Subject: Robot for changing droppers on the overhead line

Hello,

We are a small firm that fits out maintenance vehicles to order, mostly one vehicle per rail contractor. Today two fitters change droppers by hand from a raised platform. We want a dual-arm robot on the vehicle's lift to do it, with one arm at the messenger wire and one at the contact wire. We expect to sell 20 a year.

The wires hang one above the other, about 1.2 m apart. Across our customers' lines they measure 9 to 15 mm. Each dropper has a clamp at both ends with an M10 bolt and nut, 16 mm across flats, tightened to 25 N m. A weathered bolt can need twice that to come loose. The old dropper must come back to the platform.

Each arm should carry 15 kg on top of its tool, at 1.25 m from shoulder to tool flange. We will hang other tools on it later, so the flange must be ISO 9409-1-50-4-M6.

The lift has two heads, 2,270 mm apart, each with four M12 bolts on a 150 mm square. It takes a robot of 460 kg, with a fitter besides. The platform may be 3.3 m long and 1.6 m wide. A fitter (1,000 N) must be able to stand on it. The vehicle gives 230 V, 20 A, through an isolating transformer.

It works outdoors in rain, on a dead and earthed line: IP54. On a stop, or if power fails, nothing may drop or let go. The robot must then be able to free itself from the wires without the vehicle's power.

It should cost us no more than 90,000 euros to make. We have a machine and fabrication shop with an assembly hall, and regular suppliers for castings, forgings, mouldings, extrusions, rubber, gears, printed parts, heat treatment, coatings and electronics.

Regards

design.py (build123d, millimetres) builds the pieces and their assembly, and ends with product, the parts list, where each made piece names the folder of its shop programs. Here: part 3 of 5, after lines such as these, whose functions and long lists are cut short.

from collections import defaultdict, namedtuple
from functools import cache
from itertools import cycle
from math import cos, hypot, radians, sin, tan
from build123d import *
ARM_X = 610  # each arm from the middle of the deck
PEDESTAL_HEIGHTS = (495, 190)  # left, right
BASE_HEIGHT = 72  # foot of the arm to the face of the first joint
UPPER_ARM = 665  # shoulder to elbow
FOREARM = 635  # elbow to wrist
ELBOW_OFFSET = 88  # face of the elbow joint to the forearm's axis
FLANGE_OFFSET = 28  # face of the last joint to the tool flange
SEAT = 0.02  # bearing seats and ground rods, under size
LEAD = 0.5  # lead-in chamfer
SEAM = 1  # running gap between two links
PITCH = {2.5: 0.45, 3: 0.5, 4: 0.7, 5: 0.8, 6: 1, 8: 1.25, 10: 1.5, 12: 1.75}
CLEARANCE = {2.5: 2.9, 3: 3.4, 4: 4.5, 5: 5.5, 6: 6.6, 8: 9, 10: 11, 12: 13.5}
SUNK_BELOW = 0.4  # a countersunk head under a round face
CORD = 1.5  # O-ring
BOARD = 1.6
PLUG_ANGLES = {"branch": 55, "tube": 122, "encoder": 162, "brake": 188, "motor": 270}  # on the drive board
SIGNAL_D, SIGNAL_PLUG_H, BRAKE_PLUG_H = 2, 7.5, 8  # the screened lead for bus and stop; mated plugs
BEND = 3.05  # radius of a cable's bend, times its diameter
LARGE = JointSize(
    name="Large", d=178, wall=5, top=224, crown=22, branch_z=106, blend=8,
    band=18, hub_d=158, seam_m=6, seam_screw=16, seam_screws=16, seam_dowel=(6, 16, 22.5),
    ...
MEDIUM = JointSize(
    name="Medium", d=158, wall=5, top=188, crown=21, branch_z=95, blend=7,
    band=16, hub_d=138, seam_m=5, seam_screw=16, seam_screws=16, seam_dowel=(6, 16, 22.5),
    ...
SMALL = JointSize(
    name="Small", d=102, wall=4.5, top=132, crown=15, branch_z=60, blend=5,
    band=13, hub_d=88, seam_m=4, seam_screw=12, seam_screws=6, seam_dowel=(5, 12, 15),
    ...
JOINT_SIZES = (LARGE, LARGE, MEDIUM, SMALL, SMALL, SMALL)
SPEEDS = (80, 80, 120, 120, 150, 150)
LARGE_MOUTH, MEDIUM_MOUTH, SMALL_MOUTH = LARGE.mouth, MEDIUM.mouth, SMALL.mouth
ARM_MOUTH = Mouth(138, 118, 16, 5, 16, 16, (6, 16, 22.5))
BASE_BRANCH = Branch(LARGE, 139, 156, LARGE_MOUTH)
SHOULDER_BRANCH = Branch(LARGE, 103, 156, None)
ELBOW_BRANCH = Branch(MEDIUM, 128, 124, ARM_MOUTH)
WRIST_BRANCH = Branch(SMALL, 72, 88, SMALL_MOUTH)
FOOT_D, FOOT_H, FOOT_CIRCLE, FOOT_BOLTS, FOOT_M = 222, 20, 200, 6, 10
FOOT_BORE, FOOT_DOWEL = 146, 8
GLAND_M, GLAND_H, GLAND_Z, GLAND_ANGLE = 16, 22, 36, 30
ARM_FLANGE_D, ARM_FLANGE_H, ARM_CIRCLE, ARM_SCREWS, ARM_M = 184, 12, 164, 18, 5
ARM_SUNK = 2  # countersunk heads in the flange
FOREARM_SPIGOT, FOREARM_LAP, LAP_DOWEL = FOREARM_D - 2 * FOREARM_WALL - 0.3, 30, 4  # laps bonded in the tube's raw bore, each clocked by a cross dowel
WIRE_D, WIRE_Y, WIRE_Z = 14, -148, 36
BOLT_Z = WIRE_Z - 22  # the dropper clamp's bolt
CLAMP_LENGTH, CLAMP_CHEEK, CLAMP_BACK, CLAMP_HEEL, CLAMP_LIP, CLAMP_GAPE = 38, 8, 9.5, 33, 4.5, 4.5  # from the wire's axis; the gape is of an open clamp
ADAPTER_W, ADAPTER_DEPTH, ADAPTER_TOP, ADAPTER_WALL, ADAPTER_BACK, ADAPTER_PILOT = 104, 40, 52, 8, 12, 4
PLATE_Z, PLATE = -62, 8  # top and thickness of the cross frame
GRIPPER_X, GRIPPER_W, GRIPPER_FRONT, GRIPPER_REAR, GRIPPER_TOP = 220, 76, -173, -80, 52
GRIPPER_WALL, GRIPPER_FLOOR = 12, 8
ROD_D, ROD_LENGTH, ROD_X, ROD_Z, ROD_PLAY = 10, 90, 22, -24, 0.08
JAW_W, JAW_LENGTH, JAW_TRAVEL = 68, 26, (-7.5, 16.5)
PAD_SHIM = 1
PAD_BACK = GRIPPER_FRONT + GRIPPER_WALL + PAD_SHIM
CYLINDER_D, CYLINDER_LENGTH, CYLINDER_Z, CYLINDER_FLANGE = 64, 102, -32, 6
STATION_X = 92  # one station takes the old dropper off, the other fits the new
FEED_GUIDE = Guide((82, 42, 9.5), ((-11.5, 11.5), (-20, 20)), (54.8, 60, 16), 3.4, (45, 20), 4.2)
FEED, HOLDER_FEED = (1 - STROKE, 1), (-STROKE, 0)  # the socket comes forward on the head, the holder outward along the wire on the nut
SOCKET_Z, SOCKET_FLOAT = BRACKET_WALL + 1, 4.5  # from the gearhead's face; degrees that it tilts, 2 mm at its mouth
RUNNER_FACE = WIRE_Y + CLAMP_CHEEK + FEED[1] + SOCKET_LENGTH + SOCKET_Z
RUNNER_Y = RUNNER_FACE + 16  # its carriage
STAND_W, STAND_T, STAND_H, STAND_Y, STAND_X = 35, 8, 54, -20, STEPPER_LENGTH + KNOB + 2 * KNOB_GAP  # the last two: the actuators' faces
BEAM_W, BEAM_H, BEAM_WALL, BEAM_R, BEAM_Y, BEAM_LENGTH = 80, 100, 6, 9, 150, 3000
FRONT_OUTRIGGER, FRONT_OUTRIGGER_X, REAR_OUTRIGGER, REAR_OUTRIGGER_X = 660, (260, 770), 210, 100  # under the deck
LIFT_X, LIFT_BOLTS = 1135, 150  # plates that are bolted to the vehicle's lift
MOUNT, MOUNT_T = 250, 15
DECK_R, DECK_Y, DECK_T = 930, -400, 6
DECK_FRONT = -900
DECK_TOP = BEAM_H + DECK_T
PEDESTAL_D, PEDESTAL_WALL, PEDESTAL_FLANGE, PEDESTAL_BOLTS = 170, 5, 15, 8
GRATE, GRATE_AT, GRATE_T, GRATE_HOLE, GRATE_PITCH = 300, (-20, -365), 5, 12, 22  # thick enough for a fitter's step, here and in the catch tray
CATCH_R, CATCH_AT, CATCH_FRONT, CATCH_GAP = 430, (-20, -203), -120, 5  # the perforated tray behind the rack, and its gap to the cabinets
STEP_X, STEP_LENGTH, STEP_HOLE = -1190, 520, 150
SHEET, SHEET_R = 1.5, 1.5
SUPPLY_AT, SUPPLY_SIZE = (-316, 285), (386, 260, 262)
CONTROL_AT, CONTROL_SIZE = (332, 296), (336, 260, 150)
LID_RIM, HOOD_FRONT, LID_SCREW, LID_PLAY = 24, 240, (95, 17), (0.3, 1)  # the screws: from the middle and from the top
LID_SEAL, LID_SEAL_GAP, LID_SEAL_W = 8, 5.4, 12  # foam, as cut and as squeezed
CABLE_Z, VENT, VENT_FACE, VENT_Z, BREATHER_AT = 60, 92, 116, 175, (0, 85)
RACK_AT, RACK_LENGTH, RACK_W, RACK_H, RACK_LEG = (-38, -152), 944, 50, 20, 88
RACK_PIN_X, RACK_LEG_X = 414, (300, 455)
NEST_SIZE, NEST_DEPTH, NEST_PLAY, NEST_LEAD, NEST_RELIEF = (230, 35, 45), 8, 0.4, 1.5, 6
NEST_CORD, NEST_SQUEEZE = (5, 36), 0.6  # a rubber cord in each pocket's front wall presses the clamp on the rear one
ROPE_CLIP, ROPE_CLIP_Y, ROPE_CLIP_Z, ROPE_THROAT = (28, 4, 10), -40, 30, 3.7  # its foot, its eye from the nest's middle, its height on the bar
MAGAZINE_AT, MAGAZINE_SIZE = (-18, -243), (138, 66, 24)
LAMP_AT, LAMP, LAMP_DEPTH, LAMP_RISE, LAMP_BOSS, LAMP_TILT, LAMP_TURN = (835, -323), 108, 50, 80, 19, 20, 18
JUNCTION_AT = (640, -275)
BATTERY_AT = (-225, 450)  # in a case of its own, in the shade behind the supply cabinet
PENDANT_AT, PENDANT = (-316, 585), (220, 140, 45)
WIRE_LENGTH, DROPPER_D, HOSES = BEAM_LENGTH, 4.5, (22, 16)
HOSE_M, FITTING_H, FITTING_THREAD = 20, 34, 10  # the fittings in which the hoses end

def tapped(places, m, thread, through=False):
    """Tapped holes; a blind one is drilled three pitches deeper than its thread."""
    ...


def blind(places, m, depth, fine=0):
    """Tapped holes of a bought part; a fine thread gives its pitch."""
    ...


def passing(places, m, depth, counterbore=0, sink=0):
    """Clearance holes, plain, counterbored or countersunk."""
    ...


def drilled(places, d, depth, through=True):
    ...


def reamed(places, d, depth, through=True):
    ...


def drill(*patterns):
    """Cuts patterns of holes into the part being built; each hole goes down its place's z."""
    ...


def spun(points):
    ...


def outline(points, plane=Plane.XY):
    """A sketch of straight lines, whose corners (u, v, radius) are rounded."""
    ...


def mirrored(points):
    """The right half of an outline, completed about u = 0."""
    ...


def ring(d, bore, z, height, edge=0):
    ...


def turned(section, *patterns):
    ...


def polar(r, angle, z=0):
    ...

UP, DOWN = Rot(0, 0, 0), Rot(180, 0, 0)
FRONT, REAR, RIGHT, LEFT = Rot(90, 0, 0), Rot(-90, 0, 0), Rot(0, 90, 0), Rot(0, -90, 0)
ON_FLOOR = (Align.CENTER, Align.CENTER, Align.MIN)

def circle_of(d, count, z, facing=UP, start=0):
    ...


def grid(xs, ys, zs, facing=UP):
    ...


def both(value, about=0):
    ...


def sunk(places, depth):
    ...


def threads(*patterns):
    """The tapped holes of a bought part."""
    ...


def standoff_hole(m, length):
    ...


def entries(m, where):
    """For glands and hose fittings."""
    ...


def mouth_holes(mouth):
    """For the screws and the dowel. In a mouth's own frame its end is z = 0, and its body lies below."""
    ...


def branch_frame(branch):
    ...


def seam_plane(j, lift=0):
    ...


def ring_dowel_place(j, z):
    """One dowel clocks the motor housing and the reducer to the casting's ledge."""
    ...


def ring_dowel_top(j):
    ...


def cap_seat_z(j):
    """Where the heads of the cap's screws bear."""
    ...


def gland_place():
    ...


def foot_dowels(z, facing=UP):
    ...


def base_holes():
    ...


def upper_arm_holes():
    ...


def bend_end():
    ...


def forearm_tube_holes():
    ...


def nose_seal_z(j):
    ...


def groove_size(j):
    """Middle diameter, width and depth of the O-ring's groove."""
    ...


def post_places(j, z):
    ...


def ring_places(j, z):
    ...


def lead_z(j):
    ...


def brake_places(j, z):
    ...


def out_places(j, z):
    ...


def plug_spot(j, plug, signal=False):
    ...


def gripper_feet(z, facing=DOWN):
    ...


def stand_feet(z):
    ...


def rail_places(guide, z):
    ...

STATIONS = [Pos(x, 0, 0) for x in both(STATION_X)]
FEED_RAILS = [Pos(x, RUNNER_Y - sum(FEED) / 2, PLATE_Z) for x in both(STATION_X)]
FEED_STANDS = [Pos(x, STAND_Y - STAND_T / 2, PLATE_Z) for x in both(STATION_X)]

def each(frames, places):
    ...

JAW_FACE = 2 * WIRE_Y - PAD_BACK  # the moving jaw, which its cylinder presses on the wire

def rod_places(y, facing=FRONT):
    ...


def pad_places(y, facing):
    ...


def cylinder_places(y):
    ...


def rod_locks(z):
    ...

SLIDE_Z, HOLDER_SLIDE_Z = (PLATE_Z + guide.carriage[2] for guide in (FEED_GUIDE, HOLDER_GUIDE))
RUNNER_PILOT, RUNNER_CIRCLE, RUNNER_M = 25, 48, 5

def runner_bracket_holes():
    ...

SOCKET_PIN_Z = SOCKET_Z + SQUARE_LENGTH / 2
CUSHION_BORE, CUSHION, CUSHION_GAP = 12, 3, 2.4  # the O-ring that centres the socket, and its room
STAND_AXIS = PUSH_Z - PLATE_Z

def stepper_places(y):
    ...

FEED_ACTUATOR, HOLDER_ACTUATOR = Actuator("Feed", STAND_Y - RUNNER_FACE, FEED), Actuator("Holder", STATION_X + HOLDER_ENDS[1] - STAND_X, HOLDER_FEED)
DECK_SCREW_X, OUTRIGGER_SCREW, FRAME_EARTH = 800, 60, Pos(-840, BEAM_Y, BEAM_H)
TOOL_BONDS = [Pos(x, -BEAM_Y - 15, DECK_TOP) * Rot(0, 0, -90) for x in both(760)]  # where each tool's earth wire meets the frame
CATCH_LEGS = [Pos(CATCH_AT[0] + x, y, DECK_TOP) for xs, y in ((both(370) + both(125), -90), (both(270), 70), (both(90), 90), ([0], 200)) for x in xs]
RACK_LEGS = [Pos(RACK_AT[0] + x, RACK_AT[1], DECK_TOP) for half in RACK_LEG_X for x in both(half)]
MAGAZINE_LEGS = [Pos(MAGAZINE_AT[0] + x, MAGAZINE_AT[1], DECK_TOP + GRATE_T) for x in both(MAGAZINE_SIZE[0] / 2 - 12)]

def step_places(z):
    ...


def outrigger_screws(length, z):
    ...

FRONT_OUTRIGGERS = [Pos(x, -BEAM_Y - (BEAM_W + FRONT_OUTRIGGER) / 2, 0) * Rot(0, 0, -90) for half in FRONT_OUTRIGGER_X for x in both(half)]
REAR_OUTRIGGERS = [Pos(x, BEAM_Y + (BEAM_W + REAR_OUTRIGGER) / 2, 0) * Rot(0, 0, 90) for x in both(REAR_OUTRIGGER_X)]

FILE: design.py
def pedestal_bolts():
    """They go in from below, between the beams, where a straight driver reaches them."""
    return circle_of(FOOT_CIRCLE, PEDESTAL_BOLTS, 0, DOWN, 22.5)


def rectangle(width, depth, radius, x=0, y=0):
    return [(x + u, y + v, radius) for u, v in mirrored([(width / 2, -depth / 2), (width / 2, depth / 2)])]


def flat_plate(shape, thickness, windows=(), holes=()):
    """A plate on z = 0, from a diameter or an outline; windows are (middle, diameter) or outlines."""
    with BuildPart() as plate:
        with BuildSketch():
            add(outline(shape)) if isinstance(shape, list) else Circle(shape / 2)
            for window in windows:
                if isinstance(window, list):
                    add(outline(window), mode=Mode.SUBTRACT)
                else:
                    with Locations(window[0]):
                        Circle(window[1] / 2, mode=Mode.SUBTRACT)
        extrude(amount=thickness, dir=(0, 0, 1))
        drill(*holes)
    return plate.part


MOUNT_PLATE = (rectangle(MOUNT, MOUNT, 8), MOUNT_T, [((0, 0), 120)], [passing(pedestal_bolts(), 10, MOUNT_T)])
LIFT_PLATE = (rectangle(MOUNT, 2 * BEAM_Y - BEAM_W, 3), MOUNT_T, [], [passing(grid(both(LIFT_BOLTS / 2), both(LIFT_BOLTS / 2), [MOUNT_T]), 12, MOUNT_T)])
PEDESTAL_FOOT = (FOOT_D, PEDESTAL_FLANGE, [((0, 0), 140)], [tapped(pedestal_bolts(), 10, PEDESTAL_FLANGE, True)])
PEDESTAL_HEAD = (FOOT_D, PEDESTAL_FLANGE, [], [tapped(circle_of(FOOT_CIRCLE, FOOT_BOLTS, PEDESTAL_FLANGE), FOOT_M, PEDESTAL_FLANGE, True),
                                               reamed(foot_dowels(PEDESTAL_FLANGE), FOOT_DOWEL, 11, False)])
STEP_PLATE = (rectangle(STEP_LENGTH, 2 * BEAM_Y - 20, 8, STEP_X), DECK_T, [((-LIFT_X, 0), STEP_HOLE)], [passing(step_places(DECK_T), 5, DECK_T)])


def make_mounting_pad():
    return flat_plate(*MOUNT_PLATE)


def make_lift_plate():
    return flat_plate(*LIFT_PLATE)


def make_pedestal_foot():
    return flat_plate(*PEDESTAL_FOOT)


def make_pedestal_head():
    return flat_plate(*PEDESTAL_HEAD)


def make_step_plate():
    return flat_plate(*STEP_PLATE)


def pedestal_tube(height):
    return turned(ring(PEDESTAL_D, PEDESTAL_D - 2 * PEDESTAL_WALL, 0, height - 2 * PEDESTAL_FLANGE))


def make_tall_pedestal_tube():
    return pedestal_tube(PEDESTAL_HEIGHTS[0])


def make_short_pedestal_tube():
    return pedestal_tube(PEDESTAL_HEIGHTS[1])


def grate_screws(z):
    return grid(both(GRATE / 2 - 12), both(GRATE / 2 - 12), [z])


def grate_perforations():
    rows = int((GRATE - 100) / (0.866 * GRATE_PITCH)) + 1
    return [(((column - 5.25 + row % 2 / 2) * GRATE_PITCH, -GRATE / 2 + 30 + row * 0.866 * GRATE_PITCH), GRATE_HOLE) for row in range(rows) for column in range(11)] + [
        (((column - 5) * GRATE_PITCH, y), GRATE_HOLE) for y in (GRATE / 2 - 58, GRATE / 2 - 10) for column in range(11)]


GRATE_PLACE = Pos(*GRATE_AT, DECK_TOP)
GRATE_PLATE = (rectangle(GRATE, GRATE, 8), GRATE_T, grate_perforations(),
               [passing(grate_screws(GRATE_T), 5, GRATE_T), passing([GRATE_PLACE.inverse() * leg for leg in MAGAZINE_LEGS], 6, GRATE_T)])

def catch_shape():
    """A segment of a disc, notched for the two cabinets."""
    with BuildSketch() as shape:
        with Locations(CATCH_AT):
            Circle(CATCH_R)
        split(bisect_by=Plane.XZ.offset(-CATCH_FRONT), keep=Keep.BOTTOM)
        for middle, size in ((SUPPLY_AT, SUPPLY_SIZE), (CONTROL_AT, CONTROL_SIZE)):
            add(outline(rectangle(size[0] + 2 * CATCH_GAP, size[1] + 2 * CATCH_GAP, CATCH_GAP, *middle)), mode=Mode.SUBTRACT)
        fillet(shape.vertices().group_by(Axis.Y)[0], 10)
    return shape.sketch


def catch_perforations():
    """The same pattern as the perforated plate's, within a plain border and clear of the legs. The mesh is finer"""
    border, step = GRATE_HOLE + 2, 0.866 * GRATE_PITCH
    spots = [(CATCH_AT[0] + (column + row % 2 / 2) * GRATE_PITCH, CATCH_FRONT + border + row * step) for row in range(18) for column in range(-19, 19)]
    return [((x, y), GRATE_HOLE) for x, y in spots if hypot(x - CATCH_AT[0], y - CATCH_AT[1]) < CATCH_R - border
            and all(abs(x - u) > size[0] / 2 + CATCH_GAP + border or abs(y - v) > size[1] / 2 + CATCH_GAP + border for (u, v), size in ((SUPPLY_AT, SUPPLY_SIZE), (CONTROL_AT, CONTROL_SIZE)))
            and all(hypot(x - leg.position.X, y - leg.position.Y) > border for leg in CATCH_LEGS)]


def catch_holes():
    return [passing(sunk(CATCH_LEGS, DECK_TOP - GRATE_T), 6, GRATE_T)]


def perforated(shape, perforations, holes):
    with BuildPart() as plate:
        with BuildSketch():
            add(shape)
            with Locations(*[middle for middle, d in perforations]):
                Circle(GRATE_HOLE / 2, mode=Mode.SUBTRACT)
        extrude(amount=GRATE_T, dir=(0, 0, 1))
        drill(*holes)
    return plate.part


def make_perforated_plate():
    return perforated(outline(GRATE_PLATE[0]), *GRATE_PLATE[2:])


def make_catch_tray():
    """Keeps dropped bolts and old droppers off the cables on the deck."""
    return perforated(catch_shape(), catch_perforations(), catch_holes())


# Bought units on the floors of the cabinets. Their screws hold the cabinets too, and are bedded in sealant
UNIT_LUG = 3
SUPPLY_UNIT, CONTROLLER, CONTACTOR, COMPUTER, BATTERY = (280, 90, 127), (230, 120, 110), (110, 60, 90), (82, 47, 127), (120, 50, 95)
SUPPLY_PLACE, CONTROL_PLACE, BATTERY_PLACE = (Pos(*middle, DECK_TOP) for middle in (SUPPLY_AT, CONTROL_AT, BATTERY_AT))
SUPPLY_UNITS = [(Pos(0, y, SHEET), SUPPLY_UNIT) for y in both(75)]
CONTROL_UNITS = [(Pos(0, -62, SHEET), CONTROLLER), (Pos(-40, 70, SHEET), CONTACTOR), (Pos(96, 30, SHEET), COMPUTER)]
BREAKER, BREAKER_NOSE, BREAKER_Z = (60, 90, 75), (40, 50), 185  # it is worked from outside, through the supply cabinet's rear wall
JUNCTION_BOX, JUNCTION_LID = (120, 80, 55), 12
JUNCTIONS = [Pos(x, JUNCTION_AT[1], DECK_TOP) for x in both(JUNCTION_AT[0])]
LAMPS = [Pos(side * LAMP_AT[0], LAMP_AT[1], DECK_TOP + RACK_LEG) * Rot(0, 0, side * LAMP_TURN) for side in (-1, 1)]


def lug_places(size, z):
    return grid(both(size[0] / 2 + 10), [0], [z])


def floor_places(units, z):
    return [place * lug for place, size in units for lug in lug_places(size, z)]


def boxed_unit(size):
    with BuildPart() as unit:
        Box(*size, align=ON_FLOOR)
        fillet(unit.edges().filter_by(Axis.Z), 5)
        Box(size[0] + 40, size[1] / 2, UNIT_LUG, align=ON_FLOOR)
        drill(passing(lug_places(size, UNIT_LUG), 5, UNIT_LUG))
    return unit.part


def make_power_supply():
    return boxed_unit(SUPPLY_UNIT)


def make_controller():
    return boxed_unit(CONTROLLER)


def make_contactor():
    return boxed_unit(CONTACTOR)


def make_vision_computer():
    return boxed_unit(COMPUTER)


def breaker_screws(z):
    return grid(both(BREAKER[0] / 2 - 6), both(BREAKER[1] / 2 - 9), [z])


def make_mains_breaker():
    """It seals on the back of the wall, and its nose comes through with the toggle and the trip's test button; z is outward."""
    with BuildPart() as breaker:
        extrude(outline(rectangle(*BREAKER[:2], 3)), BREAKER[2], dir=(0, 0, -1))
        extrude(outline(rectangle(*BREAKER_NOSE, 3)), 4, dir=(0, 0, 1))
        extrude(outline([(-1, 4), (11, 4), (14, 18, 2), (8, 19, 2)], Plane.YZ), 14, both=True)
        with Locations((0, -15, 4)):
            Cylinder(4.5, 3, align=ON_FLOOR)
        drill(blind(breaker_screws(0), 4, 7))
    return breaker.part


def make_battery():
    return boxed_unit(BATTERY)


def junction_entries(side=1):
    """Glands for video and supply in the inner end, for lamp and earth in the outer; behind, the outer and the inner hose."""
    length, width, _ = JUNCTION_BOX
    ends = [place for way in (-side, side) for place in grid([way * length / 2], both(23), [24], RIGHT if way > 0 else LEFT)]
    return [entries(GLAND_M, ends), entries(HOSE_M, grid((19 * side, -19 * side), [width / 2], [24], REAR))]


def make_junction_box():
    """With the seam of its lid, and the lid's four sunk screws."""
    length, width, height = JUNCTION_BOX
    with BuildPart() as unit:
        add(boxed_unit(JUNCTION_BOX))
        with BuildSketch(Plane.XY.offset(height - JUNCTION_LID)):
            Rectangle(length + 2, width + 2)
            RectangleRounded(length - 2, width - 2, 4, mode=Mode.SUBTRACT)
        extrude(amount=1, mode=Mode.SUBTRACT)
        with Locations(*grid(both(length / 2 - 8), both(width / 2 - 8), [height])):
            Cylinder(4.5, 8, mode=Mode.SUBTRACT)
        with Locations(*grid(both(length / 2 - 8), both(width / 2 - 8), [height - 4])):
            Cylinder(3.5, 3, align=ON_FLOOR)
        drill(*junction_entries())
    return unit.part


def make_pendant():
    """The operator's panel, with its screen and a stop button."""
    length, width, height = PENDANT
    with BuildPart() as pendant:
        extrude(outline(rectangle(length, width, 15)), height, dir=(0, 0, 1))
        with Locations((-25, 0, height)):
            Box(length - 80, width - 35, 4, mode=Mode.SUBTRACT)
        with Locations((length / 2 - 30, 30, height)):
            add(spun([(0, 0), *STOP_HEAD]))
    return pendant.part


def deck_screws(z):
    return [*grid(both(DECK_SCREW_X), [-BEAM_Y], [z]), Pos(0, BEAM_Y, z), *each(FRONT_OUTRIGGERS, outrigger_screws(FRONT_OUTRIGGER, z)),
            *each(REAR_OUTRIGGERS, outrigger_screws(REAR_OUTRIGGER, z))]


def deck_windows():
    return [*[rectangle(MOUNT + 12, MOUNT + 12, 6, x) for x in both(ARM_X)], rectangle(GRATE - 44, GRATE - 90, 8, GRATE_AT[0], GRATE_AT[1] - 23)]


def deck_holes():
    units = each([SUPPLY_PLACE], floor_places(SUPPLY_UNITS, -SHEET)) + each([CONTROL_PLACE], floor_places(CONTROL_UNITS, -SHEET))
    units += each(JUNCTIONS, lug_places(JUNCTION_BOX, 0)) + each([BATTERY_PLACE], lug_places(BATTERY, 0))
    return [passing(deck_screws(DECK_TOP) + TOOL_BONDS, 5, DECK_T), passing(RACK_LEGS, 6, DECK_T), tapped(units + each([GRATE_PLACE], grate_screws(0)), 5, DECK_T, True),
            tapped(sunk(MAGAZINE_LEGS, GRATE_T) + CATCH_LEGS, 6, DECK_T, True), passing(sunk(LAMPS, RACK_LEG), 8, DECK_T)]


def deck_shape():
    with BuildSketch() as shape:
        with Locations((0, DECK_Y)):
            Circle(DECK_R)
        split(bisect_by=Plane.XZ.offset(-DECK_FRONT), keep=Keep.BOTTOM)
    return shape.sketch


def make_deck():
    with BuildPart() as deck:
        with BuildSketch(Plane.XY.offset(BEAM_H)):
            add(deck_shape())
            for window in deck_windows():
                add(outline(window), mode=Mode.SUBTRACT)
        extrude(amount=DECK_T, dir=(0, 0, 1))
        drill(*deck_holes())
    return deck.part


# A folded tray stands on z = 0: outer length and width, and the heights of its walls at +x, +y, -x, -y.
# A cabinet is a U with a front and a rear wall welded in, under a lid with a foam seal.
Tray = namedtuple("Tray", "length width walls")


def cabinet_base(size):
    return Tray(*[size[k] - 2 * (SHEET + LID_PLAY[k]) for k in (0, 1)], (size[2] - SHEET - LID_SEAL_GAP, 0) * 2)


SUPPLY_BASE, CONTROL_BASE = cabinet_base(SUPPLY_SIZE), cabinet_base(CONTROL_SIZE)
SUPPLY_HOOD, CONTROL_LID = Tray(*SUPPLY_SIZE[:2], (LID_RIM, HOOD_FRONT, LID_RIM, LID_RIM)), Tray(*CONTROL_SIZE[:2], (LID_RIM,) * 4)
PANEL_THREAD, PANEL_BARREL, CLINCH_HOLE, STUD_M = 22, 20, 5.4, 5
STOP_Z, PENDANT_Z, CONTROL_VENT = 108, 45, (100, 66)  # on the control cabinet's rear wall
STOP_HEAD = [(15, 0), (15, 10), (10, 10), (10, 18), (20, 18), (20, 28, 4), (0, 28)]


def floor_size(tray):
    """The flat of the floor, between the bends."""
    bend = SHEET + SHEET_R
    return tray.length - 2 * bend * bool(tray.walls[0]), tray.width - 2 * bend * bool(tray.walls[1])


def on_wall(tray, wall, along, z):
    """A place on a wall's outer face."""
    return Rot(0, 0, 90 * wall) * Pos((tray.width if wall % 2 else tray.length) / 2, along, z) * RIGHT


def cover_screws(tray, z):
    return [on_wall(tray, wall, along, z) for wall in (0, 2) for along in both(LID_SCREW[0])]


def clinch_places(base):
    return cover_screws(base, base.walls[0] + LID_SEAL_GAP + SHEET - LID_SCREW[1])


def gland_row(base, side, *ys, z=CABLE_Z):
    return [on_wall(base, 1 - side, side * y, z) for y in ys]


INLETS, OUTLETS = gland_row(SUPPLY_BASE, -1, 16, -16), gland_row(SUPPLY_BASE, 1, -60, 75)  # mains and earth; the two supplies
FEEDS_IN = gland_row(CONTROL_BASE, -1, 55, 87)
FEEDS_OUT = [gland_row(CONTROL_BASE, side, -25, -60) for side in (-1, 1)]  # to each side's arm and junction box
VIDEO_OUT = [gland_row(CONTROL_BASE, side, 20, z=100)[0] for side in (-1, 1)]  # to each side's cameras
GLANDS = {SUPPLY_BASE: INLETS + OUTLETS, CONTROL_BASE: FEEDS_IN + FEEDS_OUT[0] + FEEDS_OUT[1] + VIDEO_OUT}
BATTERY_LEAD = (165, 105)  # its gland in the supply cabinet's rear wall: along and up
BATTERY_GLAND = on_wall(SUPPLY_BASE, 1, -BATTERY_LEAD[0], BATTERY_LEAD[1])
BREAKER_PLACE = on_wall(SUPPLY_BASE, 1, 0, BREAKER_Z) * Pos(0, 0, -SHEET) * Rot(0, 0, 90)
VENTS = [on_wall(SUPPLY_BASE, wall, 0, VENT_Z) for wall in (2, 0)]  # fan, outlet
WALL_STUD, HOOD_STUD = on_wall(SUPPLY_BASE, 2, 85, VENT_Z), Pos(-60, 0, 0) * DOWN


def tray_holes(tray):
    if tray is SUPPLY_HOOD:
        return [passing(cover_screws(tray, LID_SCREW[1]), 4, SHEET), drilled([HOOD_STUD], STUD_M, SHEET)]
    if tray is CONTROL_LID:
        return [passing(cover_screws(tray, LID_SCREW[1]), 4, SHEET), drilled([Pos(*BREATHER_AT, SHEET)], GLAND_M + 0.5, SHEET)]
    supply = tray is SUPPLY_BASE
    return [passing(floor_places(SUPPLY_UNITS if supply else CONTROL_UNITS, 0), 5, SHEET), drilled(GLANDS[tray], GLAND_M + 0.5, SHEET),
            drilled(clinch_places(tray), CLINCH_HOLE, SHEET), *[drilled([WALL_STUD], STUD_M, SHEET)] * supply]


def tray_windows(tray):
    return VENTS if tray is SUPPLY_BASE else []


def folded(tray):
    flat, bend = floor_size(tray), SHEET + SHEET_R
    with BuildPart() as part:
        Box(*flat, SHEET, align=ON_FLOOR)
        for wall, height in enumerate(tray.walls):
            if height:
                out = flat[wall % 2] / 2 + bend
                section = [(out - 2 * bend, 0), (out, 0, bend), (out, height), (out - SHEET, height), (out - SHEET, SHEET, SHEET_R), (out - 2 * bend, SHEET)]
                extrude(outline(section, Plane.XZ.rotated((0, 0, 90 * wall))), flat[1 - wall % 2] / 2, both=True)
        drill(*tray_holes(tray))
        for window in tray_windows(tray):
            with Locations(window):
                Box(VENT, VENT, 4 * SHEET, mode=Mode.SUBTRACT)
    return part.part


def make_supply_cabinet_base():
    return folded(SUPPLY_BASE)


def make_supply_cabinet_hood():
    return folded(SUPPLY_HOOD)


def make_control_cabinet_base():
    return folded(CONTROL_BASE)


def make_control_cabinet_lid():
    return folded(CONTROL_LID)


STOP_PLACE, PENDANT_GLAND = (on_wall(CONTROL_BASE, 1, 0, z) for z in (STOP_Z, PENDANT_Z))
CONTROL_VENTS = [on_wall(CONTROL_BASE, 1, along, CONTROL_VENT[1]) for along in both(CONTROL_VENT[0])]  # fan, outlet


def wall_plate(base, *windows):
    """Fills one open side of the U; drawn flat, with its y upward."""
    half = base.length / 2 - SHEET
    return mirrored([(half, SHEET, SHEET_R), (half, base.walls[0])]), SHEET, windows


SUPPLY_WALL, CONTROL_FRONT = wall_plate(SUPPLY_BASE), wall_plate(CONTROL_BASE)
SUPPLY_REAR = wall_plate(SUPPLY_BASE, rectangle(BREAKER_NOSE[0] + 1, BREAKER_NOSE[1] + 1, 3, 0, BREAKER_Z), ((-BATTERY_LEAD[0], BATTERY_LEAD[1]), GLAND_M + 0.5),
                         *[((screw.position.X, BREAKER_Z + screw.position.Y), CLEARANCE[4]) for screw in breaker_screws(0)])
CONTROL_REAR = wall_plate(CONTROL_BASE, ((0, STOP_Z), PANEL_THREAD + 0.5), ((0, PENDANT_Z), GLAND_M + 0.5), *[rectangle(VENT, VENT, 1, x, CONTROL_VENT[1]) for x in both(CONTROL_VENT[0])])


def make_supply_cabinet_wall():
    return flat_plate(*SUPPLY_WALL)


def make_supply_cabinet_rear():
    return flat_plate(*SUPPLY_REAR)


def make_control_cabinet_front():
    return flat_plate(*CONTROL_FRONT)


def make_control_cabinet_rear():
    return flat_plate(*CONTROL_REAR)


def lid_seal(lid):
    length, width = lid.length - 2 * SHEET - 0.4, lid.width - 2 * SHEET - 0.4
    return flat_plate(rectangle(length, width, 1), LID_SEAL, [rectangle(length - 2 * LID_SEAL_W, width - 2 * LID_SEAL_W, 4)])


def make_supply_cabinet_seal():
    return lid_seal(SUPPLY_HOOD)


def make_control_cabinet_seal():
    return lid_seal(CONTROL_LID)


def louvre(depth):
    """Louvred filter housing; four barbed arms snap behind the sheet."""
    edge = VENT / 2 - 0.3
    arm = [(edge - 1.5, 0), (edge + 0.2, 0), (edge + 0.2, -SHEET), (edge + 0.9, -SHEET), (edge - 0.5, -8), (edge - 1.5, -8)]
    with BuildPart() as unit:
        extrude(outline(rectangle(VENT_FACE, VENT_FACE, 4)), 12, dir=(0, 0, 1))
        with Locations((0, 0, 12)), GridLocations(14, 0, 7, 1):
            Box(8, VENT, 12, mode=Mode.SUBTRACT)
        extrude(outline(rectangle(VENT - 8, VENT - 8, 4)), depth, dir=(0, 0, -1))
        for turn in range(0, 360, 90):
            extrude(outline(arm, Plane.XZ.rotated((0, 0, turn))), 8, both=True)
    return unit.part


def make_filter_fan():
    return louvre(43)


def make_outlet_filter():
    return louvre(12)


def panel_part(thread, length, head):
    """Its threaded barrel goes down through the sheet."""
    return turned([(0, -length), (thread / 2, -length, 1), (thread / 2, 0), *head])


def make_breather():
    return panel_part(GLAND_M, 8, [(14, 0), (14, 6, 1.5), (0, 6)])


def make_stop_button():
    return panel_part(PANEL_THREAD, PANEL_BARREL, STOP_HEAD)


def make_clinch_nut():
    return turned([(2, -0.9), (CLINCH_HOLE / 2, -0.9), (CLINCH_HOLE / 2, 0), (3.95, 0), (3.95, 2), (2, 2)])


def make_earth_stud():
    return turned([(0, 0), (STUD_M / 2, 0), (STUD_M / 2, 12, 0.6), (0, 12)])


def make_earth_nut():
    with BuildPart() as nut:
        with BuildSketch():
            RegularPolygon(4, 6, major_radius=False)
            Circle(STUD_M / 2, mode=Mode.SUBTRACT)
        extrude(amount=4.7)
    return nut.part


LUG_T, LUG_END = 1, (20, 0, 3)


def make_earth_lug():
    """Ring terminal; its barrel points along x."""
    with BuildPart() as lug:
        with BuildSketch():
            with Locations((4, 0)):
                SlotOverall(18, 10)
            Circle(2.65, mode=Mode.SUBTRACT)
        extrude(amount=LUG_T)
        with Locations(LUG_END):
            Cylinder(2.8, 11, rotation=(0, 90, 0), align=(Align.CENTER, Align.CENTER, Align.MAX))
    return lug.part


def make_lock_nut(thread):
    with BuildPart() as nut:
        with BuildSketch(Plane.XY.offset(-SHEET)):
            RegularPolygon(thread / 2 + 2.5, 6, major_radius=False)
            Circle(thread / 2, mode=Mode.SUBTRACT)
        extrude(amount=-5)
    return nut.part


LEG_D, LEG_WALL = 25, 8
TRAY_LENGTH, TRAY_W, TRAY_H, TRAY_WALL = 238, 60, 20, 3
RACK_GROOVES = ((-19, -13), (13, 19))


def make_leg():
    return turned(ring(LEG_D, LEG_D - 2 * LEG_WALL, 0, RACK_LEG))


def rack_section():
    """(y, z) of the extrusion, with a groove along each side of its top."""
    grooves = [p for low, high in RACK_GROOVES[::-1] for p in ((high, RACK_H), (high, RACK_H - 8), (low, RACK_H - 8), (low, RACK_H))]
    return [(-RACK_W / 2, 0), (RACK_W / 2, 0), (RACK_W / 2, RACK_H), *grooves, (-RACK_W / 2, RACK_H)]


def tray_screws(z):
    return grid(both(STATION_X / 2), [0], [z])


def rack_holes():
    return [passing(grid([x for half in (*RACK_LEG_X, RACK_PIN_X) for x in both(half)], [0], [RACK_H]), 6, RACK_H), tapped(tray_screws(RACK_H), 5, RACK_H, True)]


def make_rack_rail():
    with BuildPart() as rail:
        extrude(outline(rack_section(), Plane.YZ), RACK_LENGTH / 2, both=True)
        drill(*rack_holes())
    return rail.part


RACK_PIN = [(0, 0), (20, 0, LEAD), (20, 14, 2), (11, 14), (11, 48, 1), (7, 48), (7, 66), (3, 74), (0, 74)]


def rack_pin_holes():
    return [tapped([DOWN], 6, 13)]


def make_rack_pin():
    """The cameras find the cones of these two, and by them the nests."""
    return turned(RACK_PIN, *rack_pin_holes())


def rack_tray_holes():
    return [passing(tray_screws(TRAY_WALL), 5, TRAY_WALL)]


def make_rack_tray():
    with BuildPart() as tray:
        extrude(outline(mirrored([(TRAY_W / 2, 0), (TRAY_W / 2, TRAY_H), (TRAY_W / 2 - TRAY_WALL, TRAY_H), (TRAY_W / 2 - TRAY_WALL, TRAY_WALL)]), Plane.YZ), TRAY_LENGTH / 2, both=True)
        drill(*rack_tray_holes())
    return tray.part


NEST_POCKET = (CLAMP_LENGTH + 2 * NEST_PLAY, 2 * (CLAMP_BACK + NEST_PLAY) + CLAMP_GAPE)
NEST_BAR = Pos(*RACK_AT, DECK_TOP + RACK_LEG + RACK_H + TRAY_WALL)


def nest_pockets():
    return [outline(rectangle(*NEST_POCKET, NEST_RELIEF / 2 + 0.2, x), Plane.XY.offset(NEST_SIZE[2])) for x in both(STATION_X)]


def nest_holes():
    """The screws, and a relief in each corner of the pockets."""
    corners = grid(*[both(side / 2 - NEST_RELIEF / 4) for side in NEST_POCKET], [NEST_SIZE[2]])
    return [passing(tray_screws(NEST_SIZE[2]), 5, NEST_SIZE[2], 11), drilled(each(STATIONS, corners), NEST_RELIEF, NEST_DEPTH, False)]


def cord_places(sunk_by=0):
    """On the bar's ends, facing outward."""
    y, z = (NEST_CORD[0] - NEST_POCKET[1]) / 2 - NEST_CORD[0] + 2 * NEST_PLAY + NEST_SQUEEZE, NEST_SIZE[2] - NEST_DEPTH + 3.5
    return sunk([Pos(-NEST_SIZE[0] / 2, y, z) * LEFT, Pos(NEST_SIZE[0] / 2, y, z) * RIGHT], sunk_by)


ROPE_CLIPS = [Pos(x, -NEST_SIZE[1] / 2, ROPE_CLIP_Z) for x in both(STATION_X)]


def rope_clip_screws(y):
    return grid(both(ROPE_CLIP[0] / 2 - 4), [y], [0], FRONT)


def nest_side_holes():
    """For the cords, and for the rope clips."""
    return [drilled(cord_places(), NEST_CORD[0], NEST_CORD[1] + 2, False), tapped(each(ROPE_CLIPS, rope_clip_screws(0)), 3, 7.5)]


def make_nest_cord():
    return turned([(0, 0), (NEST_CORD[0] / 2, 0), (NEST_CORD[0] / 2, NEST_CORD[1]), (0, NEST_CORD[1])])


def make_rope_clip():
    """A stowed dropper arches forward from each clamp's heel, down through one of these, and hangs in a bight to the deck.
    So it lies only in the lanes that a tool's slots leave free, and the tool draws it out of the clip as it leaves."""
    (width, foot, height), eye, r = ROPE_CLIP, ROPE_CLIP_Y + NEST_SIZE[1] / 2, DROPPER_D / 2 + 0.25
    side = [(width / 2, 0), (width / 2, -foot), (r + 1.5, -foot, 2), (r + 1.5, eye - 7), (r + 0.7, eye - 7), (ROPE_THROAT / 2, eye - 3.5), (r, eye - 1.5), (r, -foot - 3, 2)]
    with BuildPart() as clip:
        extrude(outline(mirrored(side)), height / 2, both=True)
        drill(passing(rope_clip_screws(-foot), 3, foot))
    return clip.part


def make_nest_bar():
    """Two open clamps stand in it on their lips, a station's pitch apart, with their bolts level and square to the bar. It holds them clear above rail and tray, so a tool that is turned over takes them."""
    with BuildPart() as bar:
        Box(*NEST_SIZE, align=ON_FLOOR)
        for pocket in nest_pockets():
            extrude(pocket, NEST_DEPTH, dir=(0, 0, -1), mode=Mode.SUBTRACT)
        chamfer([edge for wire in bar.faces().sort_by(Axis.Z)[-1].inner_wires() for edge in wire.edges()], NEST_LEAD)
        drill(*nest_holes(), *nest_side_holes())
    return bar.part


def magazine_nests():
    return grid((-36, -12, 12, 36), both(15), [MAGAZINE_SIZE[2]])


def magazine_holes():
    length, width, height = MAGAZINE_SIZE
    return [passing(magazine_nests(), 10, height), passing(grid(both(length / 2 - 12), [0], [height]), 6, height)]


def make_bolt_magazine():
    """Eight spare clamp bolts stand in it for the fitter, with their heads proud."""
    return flat_plate(rectangle(*MAGAZINE_SIZE[:2], 5), MAGAZINE_SIZE[2], (), magazine_holes())


def lamp_face():
    return Pos(0, 0, LAMP_RISE) * Rot(LAMP_TILT, 0, 0)


def lens_places():
    return grid(both(24), both(24), [0])


def lamp_thread():
    return blind([DOWN], 8, LAMP_BOSS)


def make_lamp():
    """Finned floodlight in a yoke with a tapped boss."""
    with BuildPart() as head:
        extrude(outline(rectangle(LAMP, LAMP, 12)), LAMP_DEPTH, dir=(0, 0, -1))
        with Locations((0, 0, -LAMP_DEPTH)), GridLocations(12, 0, 8, 1):
            Box(6, LAMP, 36, mode=Mode.SUBTRACT)
        with Locations(*lens_places()):
            Cylinder(19, 12, mode=Mode.SUBTRACT)
    with BuildPart() as lamp:
        half = LAMP / 2
        extrude(outline(mirrored([(half + 4, 0, 6), (half + 4, LAMP_RISE - 8), (half - 1, LAMP_RISE - 8), (half - 1, 5, 3)]), Plane.XZ), 15, both=True)
        Cylinder(9, LAMP_BOSS, align=ON_FLOOR)
        add(lamp_face() * head.part)
        drill(lamp_thread())
    return lamp.part


def make_lamp_lens():
    with BuildPart() as lens:
        with BuildSketch(Plane.XZ):
            with BuildLine():
                Polyline((0, 6), (0, -6), (19, -6), (19, -2))
                ThreePointArc((19, -2), (10, 4), (0, 6))
            make_face()
        revolve(axis=Axis.Z)
    return lens.part


# ================================================================ layout
places = defaultdict(list)  # piece: where its copies stand
bodies = {"platform": []}
order, joins, joints, stops, couples, drives, cables, tool_points = [], [], [], [], [], [], [], []
fasteners = {}  # piece: what makes it
UPWARD, DOWNWARD, FORWARD, BACKWARD, ALONG, BACK = (0, 0, 1), (0, 0, -1), (0, -1, 0), (0, 1, 0), (1, 0, 0), (-1, 0, 0)
HERE = Location()
EARTH_WIRE = "#9acd32 plastic"


def point(frame, x=0, y=0, z=0):
    return [round(v, 3) for v in (frame * Pos(x, y, z)).position]


def direction(frame, way=UPWARD):
    return [round(v, 6) for v in (frame * Pos(way)).position - frame.position]


def put(piece, body, *where):
    """Sets copies of a piece on a body, and gives their names."""
    names = [f"{piece}-{len(places[piece]) + k + 1}" for k in range(len(where))]
    places[piece] += where
    bodies.setdefault(body, []).extend(names)
    return names


def fit(steps, names, frame=HERE, way=UPWARD, travel=120):
    """A step of the assembly: the copies come from that side of the frame."""
    steps.append({"put": list(names), "from": direction(frame, way), "travel": travel})
    return names


def join(kind, first, *others):
    joins.extend([name, other[0], kind] for name in first for other in others)


def group(steps, name, inner, frame=HERE, way=UPWARD, travel=250):
    steps.append({"group": name, "steps": inner})
    fit(steps, ["@" + name], frame, way, travel)


# Kinds of screw: standard, and what else is ordered. All are set with medium thread locker.
SCREWS = {"Cap": ("ISO4762", "A2-70"), "Button": ("ISO7380", "A2-70"), "Countersunk": ("ISO10642", "A2-70"), "Set": ("ISO4026", "A2"),
          "High-tensile": ("ISO4762", "12.9"), "Seam": ("ISO10642", "10.9, zinc flake"), "Sealing": ("ISO7380", "with an O-ring under the head")}
SCREW_FINISH = {"High-tensile": "blackened steel", "Seam": "zinc steel"}


def screw_in(steps, body, where, m, length, kind="Cap"):
    """Screws at these places; those that point the same way go in at one step."""
    piece, (standard, more) = f"{kind} screw M{m}x{length}", SCREWS[kind]
    fasteners[piece] = {"bought": f"{standard} M{m}x{length} {more}", "finish": SCREW_FINISH.get(kind, "stainless steel")}
    alike = defaultdict(list)
    for place in where:
        alike[tuple(round(v, 3) for v in direction(place))].append(place)
    for batch in alike.values():
        fit(steps, put(piece, body, *batch), batch[0], travel=length + 2)


def standoffs_in(steps, body, where, m, length, stud):
    piece = f"Standoff M{m}x{length}x{stud}"
    fasteners[piece] = {"bought": f"hexagon standoff M{m} x {length} with a stud of {stud}", "finish": "nickel", "material": "brass C360",
                        "threads": [*threads(standoff_hole(m, length)), {"male": True, "d": m, "pitch": PITCH[m], "from": [0, 0, 0], "to": [0, 0, -stud]}]}
    fit(steps, put(piece, body, *where), where[0], travel=stud + 10)


def dowels_in(steps, body, where, d, length, seat, pulled=False):
    piece = f"{'Pull dowel' if pulled else 'Dowel'} {d}x{length}"
    fasteners[piece] = {"bought": f"dowel pin DIN 7979 {d} x {length}, with a pulling thread" if pulled else f"ISO2338 {d}x{length}", "finish": "steel"}
    pins = fit(steps, put(piece, body, *where), where[0], travel=length + 10)
    join("press", pins, seat)
    return pins


def at(frame, where):
    return each([frame], where)


def close_seam(frame, mouth, body, owner, band):
    """The dowel and the radial screws through a mouth, and the band that is stretched over them."""
    (screws, pin), (d, length, _) = mouth_holes(mouth), mouth.dowel
    dowels_in(order, body, at(frame, sunk(pin.places, length + SUNK_BELOW)), d, length, owner, True)
    screw_in(order, body, at(frame, sunk(screws.places, SUNK_BELOW)), mouth.m, mouth.screw, "Seam")
    order.append({"put": put(band, body, frame), "in_place": "opened"})


def cable(d, finish, *way):
    """A cable through (body, point, direction) marks."""
    cables.append({"d": d, "finish": finish, "through": [list(mark) for mark in way]})


def mark(body, frame, spot, way):
    return body, point(frame, *spot), direction(frame, tuple(Vector(way).normalized()))


def run(body, frame, *rows):
    return [mark(body, frame, row[:3], row[3]) for row in rows]


def arch(body, frame, j, d, start, plug, height):
    """From rising at start, over and straight down into a mated plug of that height on the drive board."""
    z, bend = j.board_z + BOARD, BEND * d
    a, b = Vector(*start[:2], z + height), Vector(*plug[:2], z + height)
    over, rise = (b - a).normalized(), Vector(0, 0, bend)
    return run(body, frame, (*a, UPWARD), (*(a + over * bend + rise), over), (*(b - over * bend + rise), over), (*b, DOWNWARD), (*plug[:2], z, DOWNWARD))


def backward(marks):
    return [(body, spot, [-v for v in way]) for body, spot, way in reversed(marks)]


def bus_cores(body, frame, j, start, plug, d):
    """Where the hybrid cable's sheath ends, its cores go on to the 48 V plug and the signal plug."""
    for finish, across, size, signal in (("red plastic", (0, -d / 2), d, False), ("black plastic", (0, d / 2), d, False), ("grey plastic", (d, 0), SIGNAL_D, True)):
        end = Vector(plug_spot(j, plug, signal))
        way = (end - Vector(start)).normalized()
        shift = way * -across[0] * 0.6 + way.cross(Vector(UPWARD)) * across[1]
        begin = Vector(start) + shift
        cable(size, finish, mark(body, frame, (begin.X, begin.Y, j.board_z), UPWARD),
              *arch(body, frame, j, size, tuple(begin), tuple(end + shift * (not signal)), SIGNAL_PLUG_H + 3 if signal else j.plug_h))


def tube_way(body, out, frame, j):
    """In at the hub and along the cable tube to the board."""
    bus_cores(body, frame, j, (0, 0), "tube", j.core if j is LARGE else SMALL.core)
    return [mark(out, frame, (0, 0, j.hub_z), UPWARD), mark(body, frame, (0, 0, j.board_z), UPWARD)]


def branch_way(body, frame, branch):
    """In at the branch and up beside the motor to the board."""
    j, bend = branch.joint, BEND * branch.joint.cable
    bus_cores(body, frame, j, (j.way_r, 0), "branch", j.core)
    return run(body, frame, (j.way_r + bend, 0, j.branch_z, BACK), (j.way_r, 0, j.branch_z + bend, UPWARD), (j.way_r, 0, j.board_z, UPWARD))


def joint_leads(body, frame, j):
    """Motor, brake and read head, round the drive board's rim to their plugs."""
    for plug, r, z, d, wires, finish, height in (("motor", j.stator_d / 2 - 3, lead_z(j), j.lead, (-1, 0, 1), "orange plastic", j.plug_h),
                                                 ("brake", j.brake_d / 2, j.brake_z + 8, 1.5, (-0.5, 0.5), "red plastic", BRAKE_PLUG_H),
                                                 ("encoder", j.post_circle / 2 + 1.25 * j.post_m, j.head_z + BOARD / 2, 1, (0,), "grey plastic", SIGNAL_PLUG_H)):
        angle, bend = PLUG_ANGLES[plug], BEND * d
        for k in wires:
            lane = frame * Pos(polar(k * d, angle + 90))
            cable(d, finish, *run(body, lane, (*polar(r, angle, z), polar(1, angle)), (*polar(j.way_r - bend, angle, z), polar(1, angle)), (*polar(j.way_r, angle, z + bend), UPWARD)),
                  *arch(body, lane, j, d, polar(j.way_r, angle), plug_spot(j, plug), height))


def build_joint(name, j, frame, output, casting, body, out):
    """One joint: housing and stator in frame on body, the hub in output on out, and the rotor a body of its own. Gives its steps and its main copies."""
    rotor_body = f"{name} rotor"

    def part(piece, on, z=0):
        return put(f"{j.name} {piece}", on, (output if on == out else frame) * Pos(0, 0, z))

    def bearing(steps, piece, on, z, way):
        outer, inner = part(f"{piece} outer ring", body, z), part(f"{piece} inner ring", on, z)
        fit(steps, outer + inner, frame, way)
        return outer, inner

    motor, spindle, hub, reader, steps = [], [], [], [], []
    case = fit(motor, part("motor housing", body))
    stator = fit(motor, part("stator", body), frame)
    shaft = fit(spindle, part("rotor shaft", rotor_body))
    rotor = fit(spindle, part("rotor", rotor_body), frame)
    front = bearing(spindle, "bearing", rotor_body, j.front_bearing_z, DOWNWARD)
    fit(motor, part("wave spring", body, j.seat_z), frame)
    group(motor, f"{name} spindle", spindle, frame)
    join("press", fit(motor, part("shaft seal", body, j.motor_z), frame, DOWNWARD), case)
    fit(motor, part("end shield", body), frame)
    standoffs_in(motor, body, at(frame, post_places(j, j.brake_z)), j.post_m, j.low_post, j.shield + 2 * j.post_m)
    rear = bearing(motor, "bearing", rotor_body, j.rear_bearing_z, UPWARD)
    motor.append({"put": part("snap ring", rotor_body), "in_place": "opened"})
    fit(motor, part("bearing retainer", body, j.snap_z), frame)
    fit(motor, part("brake", body) + part("brake disc", rotor_body), frame)
    screw_in(motor, body, at(frame, brake_places(j, j.brake_z + j.brake_h)), j.post_m, j.brake_screw)
    join("glue", fit(motor, part("motor encoder ring", rotor_body), frame), shaft)  # both rings with medium-strength compound, so that they can be drawn off
    fit(motor, part("O-ring", body, j.motor_z + groove_size(j)[2] - CORD / 2), frame, DOWNWARD)

    shell = fit(steps, put(casting, body, frame))
    dowels_in(steps, body, at(frame, ring_dowel_place(j, ring_dowel_top(j))), j.ring_dowel, 4 * j.ring_dowel, shell)
    group(steps, f"{name} motor", motor, frame, DOWNWARD)
    wave, flexspline, spline = part("wave generator", rotor_body), part("flexspline", body), part("circular spline", out)
    fit(steps, flexspline + part("output bearing outer ring", body) + part("output bearing inner ring", out) + spline + wave, frame, DOWNWARD)
    screw_in(steps, body, at(frame, ring_places(j, j.ring_z)), j.ring_m, j.ring_screw, "High-tensile")
    flange = fit(hub, part("output hub", out))
    join("press", fit(hub, part("nose seal", out, nose_seal_z(j)), frame), flange)
    tube = fit(hub, part("cable tube", out), frame)
    join("glue", flange, tube)
    group(steps, f"{name} hub", hub, frame, DOWNWARD)
    screw_in(steps, out, at(output, out_places(j, j.hub_z + j.out_m + 0.5)), j.out_m, j.out_screw, "High-tensile")
    join("glue", fit(steps, part("output encoder ring", out), frame), tube)
    head = fit(reader, part("read head", body))
    join("press", bearing(reader, "tube bearing", out, j.tube_bearing_z, UPWARD)[0], head)
    group(steps, f"{name} read head", reader, frame)
    fit(steps, part("drive board", body, j.board_z), frame)
    standoffs_in(steps, body, at(frame, post_places(j, j.board_z + BOARD)), j.post_m, j.high_post, 12)
    fit(steps, put(f"{j.name} cap gasket", body, frame * seam_plane(j).location), frame, travel=200)
    fit(steps, part("cap", body), frame, travel=200)
    screw_in(steps, body, at(frame, post_places(j, cap_seat_z(j))), j.post_m, j.cap_screw, "Sealing")

    join("glue", stator, case)
    join("glue", rotor, shaft)
    join("press", shaft, front[1], rear[1], wave)
    joint_leads(body, frame, j)
    return steps, shell, stator + rotor, wave, flexspline, spline

def drive_joint(name, j, frame, on, moves, body, motor, gear, speed, limits, way):
    joints.append({"name": name, "type": "hinge", "on": on, "moves": moves, "at": point(frame), "axis": direction(frame), "range": limits})
    joints.append({"name": f"{name} rotor", "type": "hinge", "on": body, "moves": f"{name} rotor", "at": point(frame), "axis": direction(frame)})
    couples.append({"follows": f"{name} rotor", "drive": name, "ratio": way * j.ratio, "between": gear, "unit": True})
    drives.append({"joint": name, "by": motor, "rated": j.rated, "peak": j.peak, "speed": speed, "brake": True})


def drive_slide(name, frame, way, on, limits, actuator, rating=(100, 130, 20), **more):
    """Rating: rated and peak newtons, and speed."""
    joints.append({"name": name, "type": "slide", "on": on, "moves": name, "at": point(frame), "axis": direction(frame, way), "range": list(limits), **more})
    stops.extend({"joint": name, "at": end, "between": actuator} for end in limits)
    drives.append({"joint": name, "by": actuator, **dict(zip(("rated", "peak", "speed"), rating)), "brake": True})


def arm_frames(foot, pose):
    """The frames of the six housings, of the forearm and of the last joint's output."""
    j1, j2, j3, j4, j5, j6 = pose
    wrist = Pos(0, 0, -SEAM - WRIST_BRANCH.end) * LEFT * Pos(0, 0, -SMALL.branch_z)
    base = foot * Pos(0, 0, BASE_HEIGHT) * Rot(0, 0, j1)
    shoulder = base * branch_frame(BASE_BRANCH) * Pos(0, 0, SEAM) * Rot(0, 0, 180 + j2)
    elbow = shoulder * Pos(UPPER_ARM, 0, LARGE.branch_z - MEDIUM.branch_z) * Rot(0, 0, 180)
    forearm = elbow * Rot(0, 0, 180 + j3)
    wrist_1 = forearm * Pos(FOREARM, 0, -ELBOW_OFFSET) * Rot(0, 180, 0) * Pos(0, 0, -SMALL.branch_z)
    wrist_2 = wrist_1 * Rot(0, 0, j4) * wrist
    wrist_3 = wrist_2 * Rot(0, 0, j5) * wrist
    return (base, shoulder, elbow, wrist_1, wrist_2, wrist_3), forearm, wrist_3 * Rot(0, 0, j6)


def build_arm(side, foot, pose, head):
    frames, forearm, output = arm_frames(foot, pose)
    links = ["platform", *[f"{side} {link}" for link in ("shoulder", "upper arm", "forearm", "wrist 1", "wrist 2", "tool")]]
    names = [f"{side} J{k + 1}" for k in range(6)]
    castings = ("Base housing", "Shoulder housing", "Elbow housing", "Wrist housing", "Wrist housing", "Wrist housing")
    branches = (BASE_BRANCH, SHOULDER_BRANCH, ELBOW_BRANCH, WRIST_BRANCH, WRIST_BRANCH, WRIST_BRANCH)
    # The first two housings turn about their own fixed outputs; the others stand on the link before.
    carried = [(links[k + 1], links[k]) if k < 2 else (links[k], links[k + 1]) for k in range(6)]
    mouths = [frame * branch_frame(branch) for frame, branch in zip(frames, branches)]
    outputs = (foot * Pos(0, 0, BASE_HEIGHT), mouths[0] * Pos(0, 0, SEAM), forearm, mouths[4] * Pos(0, 0, SEAM), mouths[5] * Pos(0, 0, SEAM), output)

    def add_joint(k, way):
        j, (body, out) = JOINT_SIZES[k], carried[k]
        steps, shell, motor, wave, flexspline, spline = build_joint(names[k], j, frames[k], outputs[k], castings[k], body, out)
        group(order, names[k], steps, frames[k], way, 40)
        # The ranges are the bare arm's; on the deck the controller also keeps it clear of frame, wires and the other arm,
        # and holds each joint within what the hoses' loops give: for a wrist joint, half a turn either way.
        limits = [-160 - pose[2], 160 - pose[2]] if k == 2 else [-360 - pose[k] * (k > 0), 360 - pose[k] * (k > 0)]
        drive_joint(names[k], j, frames[k], links[k], links[k + 1], body, motor, wave + (flexspline if k < 2 else spline), SPEEDS[k], limits, -1 if k < 2 else 1)
        return shell

    dowels_in(order, "platform", at(foot, foot_dowels(-10)), FOOT_DOWEL, 20, head)
    base = fit(order, put("Arm base", "platform", foot), travel=40)
    screw_in(order, "platform", at(foot, base_holes()[0].places), FOOT_M, 35)
    fit(order, put("Cable gland", "platform", foot * gland_place()), foot * gland_place(), travel=20)
    first = add_joint(0, UPWARD)
    close_seam(foot * Pos(0, 0, BASE_HEIGHT - SEAM), LARGE_MOUTH, "platform", base, "Large band")
    add_joint(1, UPWARD)
    close_seam(mouths[0], LARGE_MOUTH, links[1], first, "Large band")
    arm = fit(order, put("Upper arm", links[2], mouths[1]), mouths[1], travel=30)
    screw_in(order, links[2], at(mouths[1], sunk(upper_arm_holes()[0].places, ARM_SUNK)), ARM_M, 20, "Countersunk")
    close_seam(mouths[2], ARM_MOUTH, links[2], add_joint(2, BACK), "Upper arm band")

    bonded, along = [], forearm * bend_end()
    bend = fit(bonded, put("Forearm bend", links[3], forearm))
    tube = fit(bonded, put("Forearm tube", links[3], along), along, travel=50)
    join("glue", tube, bend, fit(bonded, put("Forearm end ring", links[3], mouths[3]), along, travel=50))
    dowels_in(bonded, links[3], at(along, sunk(forearm_tube_holes()[0].places, 2 * LAP_DOWEL + 0.2)), LAP_DOWEL, 2 * LAP_DOWEL, tube)
    group(order, f"{side} forearm", bonded, forearm, DOWNWARD, 40)
    close_seam(forearm * Pos(0, 0, -SEAM), MEDIUM_MOUTH, links[3], bend, "Medium band")
    for k in (3, 4, 5):
        close_seam(mouths[k], SMALL_MOUTH, links[k], add_joint(k, BACK), "Small band")
    flange = fit(order, put("Tool flange", links[6], output), output, DOWNWARD, 30)
    close_seam(output * Pos(0, 0, -SEAM), SMALL_MOUTH, links[6], flange, "Light ring")

    # The hybrid cable runs from the base's gland to the first board, and from each board to the next.
    tubes = [tube_way(*carried[k], frames[k], JOINT_SIZES[k]) for k in range(6)]
    ways = [branch_way(carried[k][0], frames[k], branches[k]) for k in range(6)]
    inlet = foot * Rot(0, 0, GLAND_ANGLE)
    cable(LARGE.cable, "black rubber", *supply_way(side), mark("platform", inlet, (LARGE.d / 2 + 30, 0, GLAND_Z), BACK), mark("platform", inlet, (FOOT_BORE / 2, 0, GLAND_Z), BACK),
          mark("platform", inlet, (BEND * LARGE.cable, 0, BASE_HEIGHT + LARGE.hub_z - BEND * LARGE.cable), BACK), *tubes[0])
    cable(LARGE.cable, "black rubber", *backward(ways[0]), *tubes[1])
    cable(MEDIUM.cable, "black rubber", *backward(ways[1]), *ways[2])
    cable(SMALL.cable, "black rubber", *backward(tubes[2]), mark(links[3], forearm, (60, 0, -ELBOW_OFFSET), ALONG), *ways[3])
    for k in (3, 4):
        cable(SMALL.cable, "black rubber", *backward(tubes[k]), *ways[k + 1])

    tool = output * Pos(0, 0, -FLANGE_OFFSET) * FRONT
    clamps = build_tool(side, tool, links[6], flange)
    cable(4, "red plastic", *backward(tubes[5]), *run(links[6], tool, (0, -ADAPTER_BACK - GLAND_H, 0, FORWARD), (0, -ADAPTER_DEPTH - 6.5, 12.5, UPWARD), (0, -ADAPTER_DEPTH - 6.5, ADAPTER_TOP - 4, UPWARD),
                                                      (0, -20, ADAPTER_TOP + 14, BACKWARD), (0, FLANGE_OFFSET - SMALL.band / 2, SMALL.d / 2, DOWNWARD)))
    lay_hoses(side, links, frames, forearm, tool, (arm, tube))
    wire_tool(side, tool, links[6])
    return tool, clamps


def build_gripper(steps, name, frame, body, lifted):
    unit, slide = [], []
    fit(unit, put("Gripper body", body, frame))
    for piece, y in (("Pad shim", PAD_BACK - PAD_SHIM), ("Jaw pad", PAD_BACK)):
        fit(unit, put(piece, body, frame * Pos(0, y, WIRE_Z) * REAR * Rot(0, 0, 180)), frame, BACKWARD, 20)
    screw_in(unit, body, at(frame, pad_places(GRIPPER_FRONT, FRONT)), 4, 20)
    jaw = fit(slide, put("Jaw", name, frame))
    join("press", fit(slide, put("Jaw bush", name, *at(frame, rod_places(JAW_FACE + 0.5, REAR))), frame, BACKWARD, 40), jaw)
    fit(slide, put("Jaw pad", name, frame * Pos(0, JAW_FACE, WIRE_Z) * FRONT), frame, FORWARD, 20)
    screw_in(slide, name, at(frame, pad_places(JAW_FACE + GRIPPER_WALL, REAR)), 4, 16)
    group(unit, f"{name} slide", slide, frame, ALONG, 90)
    fit(unit, put("Guide rod", body, *at(frame, rod_places(GRIPPER_FRONT + 1, REAR))), frame, BACKWARD, ROD_LENGTH + 10)
    screw_in(unit, body, at(frame, rod_locks(ROD_Z + (ROD_D - SEAT) / 2 + 8)), 4, 8, "Set")
    mount = frame * Pos(0, GRIPPER_FRONT, CYLINDER_Z) * FRONT
    cylinder = fit(unit, put("Jaw cylinder", body, mount) + put("Jaw cylinder rod", name, mount), mount, travel=50)
    screw_in(unit, body, at(frame, cylinder_places(GRIPPER_FRONT - CYLINDER_FLANGE)), 4, 12)
    screw_in(unit, name, [frame * Pos(0, JAW_FACE + JAW_LENGTH - 6, CYLINDER_Z) * REAR], 5, 30)
    group(steps, f"{name} gripper", unit, frame)
    screw_in(steps, body, at(frame, gripper_feet(PLATE_Z - PLATE)), 5, 16)
    # The bushes' friction leaves 175 N of the 300 at the pads. The jaw closes fully only off the wire.
    drive_slide(name, frame * Pos(0, JAW_FACE, ROD_Z), BACKWARD, body, JAW_TRAVEL, cylinder, (300, 450, 20), after=lifted)


def build_rail(steps, guide, rail, body, *slides):
    """A rail with its carriages, each given as its body and its place."""
    track, carriage = ("Rail", "Carriage") if guide is FEED_GUIDE else ("Holder rail", "Holder carriage")
    fit(steps, put(track, body, rail) + [put(carriage, slide, place)[0] for slide, place in slides], rail, travel=30)
    screw_in(steps, body, at(rail, rail_places(guide, -PLATE)), 5, 16)


def build_actuator(steps, name, stand, body, actuator, way):
    """Motor and nut on their stand, which comes from that side."""
    unit, face = [], stand * Pos(0, STAND_T / 2, STAND_AXIS) * FRONT
    fit(unit, put("Actuator stand", body, stand))
    pair = fit(unit, put(f"{actuator.name} actuator", body, face) + put(f"{actuator.name} nut", name, face * Pos(0, 0, actuator.seat)), face, DOWNWARD, 130)
    screw_in(unit, body, at(stand, stepper_places(-STAND_T / 2)), 2.5, 12)
    group(steps, f"{name} actuator", unit, stand, way, 150)
    screw_in(steps, body, at(stand, stand_feet(-PLATE)), 4, 16)
    return pair


def build_station(steps, side, hand, k, tool, body):
    """A socket drive on its feed slide."""
    frame, feed, spin, tilt = tool * STATIONS[k], *(f"{side} {hand} {part}" for part in ("feed", "socket", "float"))
    build_rail(steps, FEED_GUIDE, tool * FEED_RAILS[k], body, (feed, frame * Pos(0, RUNNER_Y, PLATE_Z)))
    fit(steps, put("Runner bracket", feed, frame), frame)
    screw_in(steps, feed, at(frame, runner_bracket_holes()[0].places), 4, 10)
    face = frame * Pos(0, RUNNER_FACE, BOLT_Z) * FRONT
    unit, motor, shaft = [], put("Runner motor", feed, face), put("Runner shaft", spin, face)
    fit(unit, put("Runner gearhead", feed, face) + motor + shaft)
    cushion = fit(unit, put("Socket ring", spin, face * Pos(0, 0, SOCKET_Z - CUSHION_GAP / 2)), face, travel=20)
    socket = fit(unit, put("Socket", tilt, face), face, travel=20)
    pin = face * Pos(-10, 0, SOCKET_PIN_Z) * RIGHT
    join("press", fit(unit, put("Spring pin", tilt, pin), pin, travel=30), socket)
    group(steps, f"{spin} drive", unit, face, DOWNWARD, 55)
    screw_in(steps, feed, at(frame, runner_bracket_holes()[1].places), RUNNER_M, 16)
    actuator = build_actuator(steps, feed, tool * FEED_STANDS[k], body, FEED_ACTUATOR, BACKWARD)
    screw_in(steps, feed, at(frame, runner_bracket_holes()[2].places), 3, 12)
    drive_slide(feed, frame * Pos(0, RUNNER_Y, SLIDE_Z), FORWARD, body, FEED, actuator)
    off_the_head = {feed: FEED[0]}
    joints.append({"name": spin, "type": "hinge", "on": feed, "moves": spin, "at": point(face), "axis": direction(face), "after": off_the_head})
    joints.append({"name": tilt, "type": "ball", "on": spin, "moves": tilt, "at": point(face, z=SOCKET_PIN_Z), "axis": direction(face), "after": off_the_head,
                   "range": {"tilt": both(SOCKET_FLOAT), "lean": both(SOCKET_FLOAT), "turn": both(0.5)}, "holds_by": cushion + socket})
    # The peak, which breaks a weathered bolt loose, is 0.62 N m x 120 x 0.7. A stepper's torque falls with its speed:
    # it gives the rated 30 N m up to 5 rpm, and runs a loose bolt at 15 rpm. New clamps are tightened to 25 N m.
    drives.append({"joint": spin, "by": motor + shaft, "rated": 30, "peak": 52, "speed": 90})
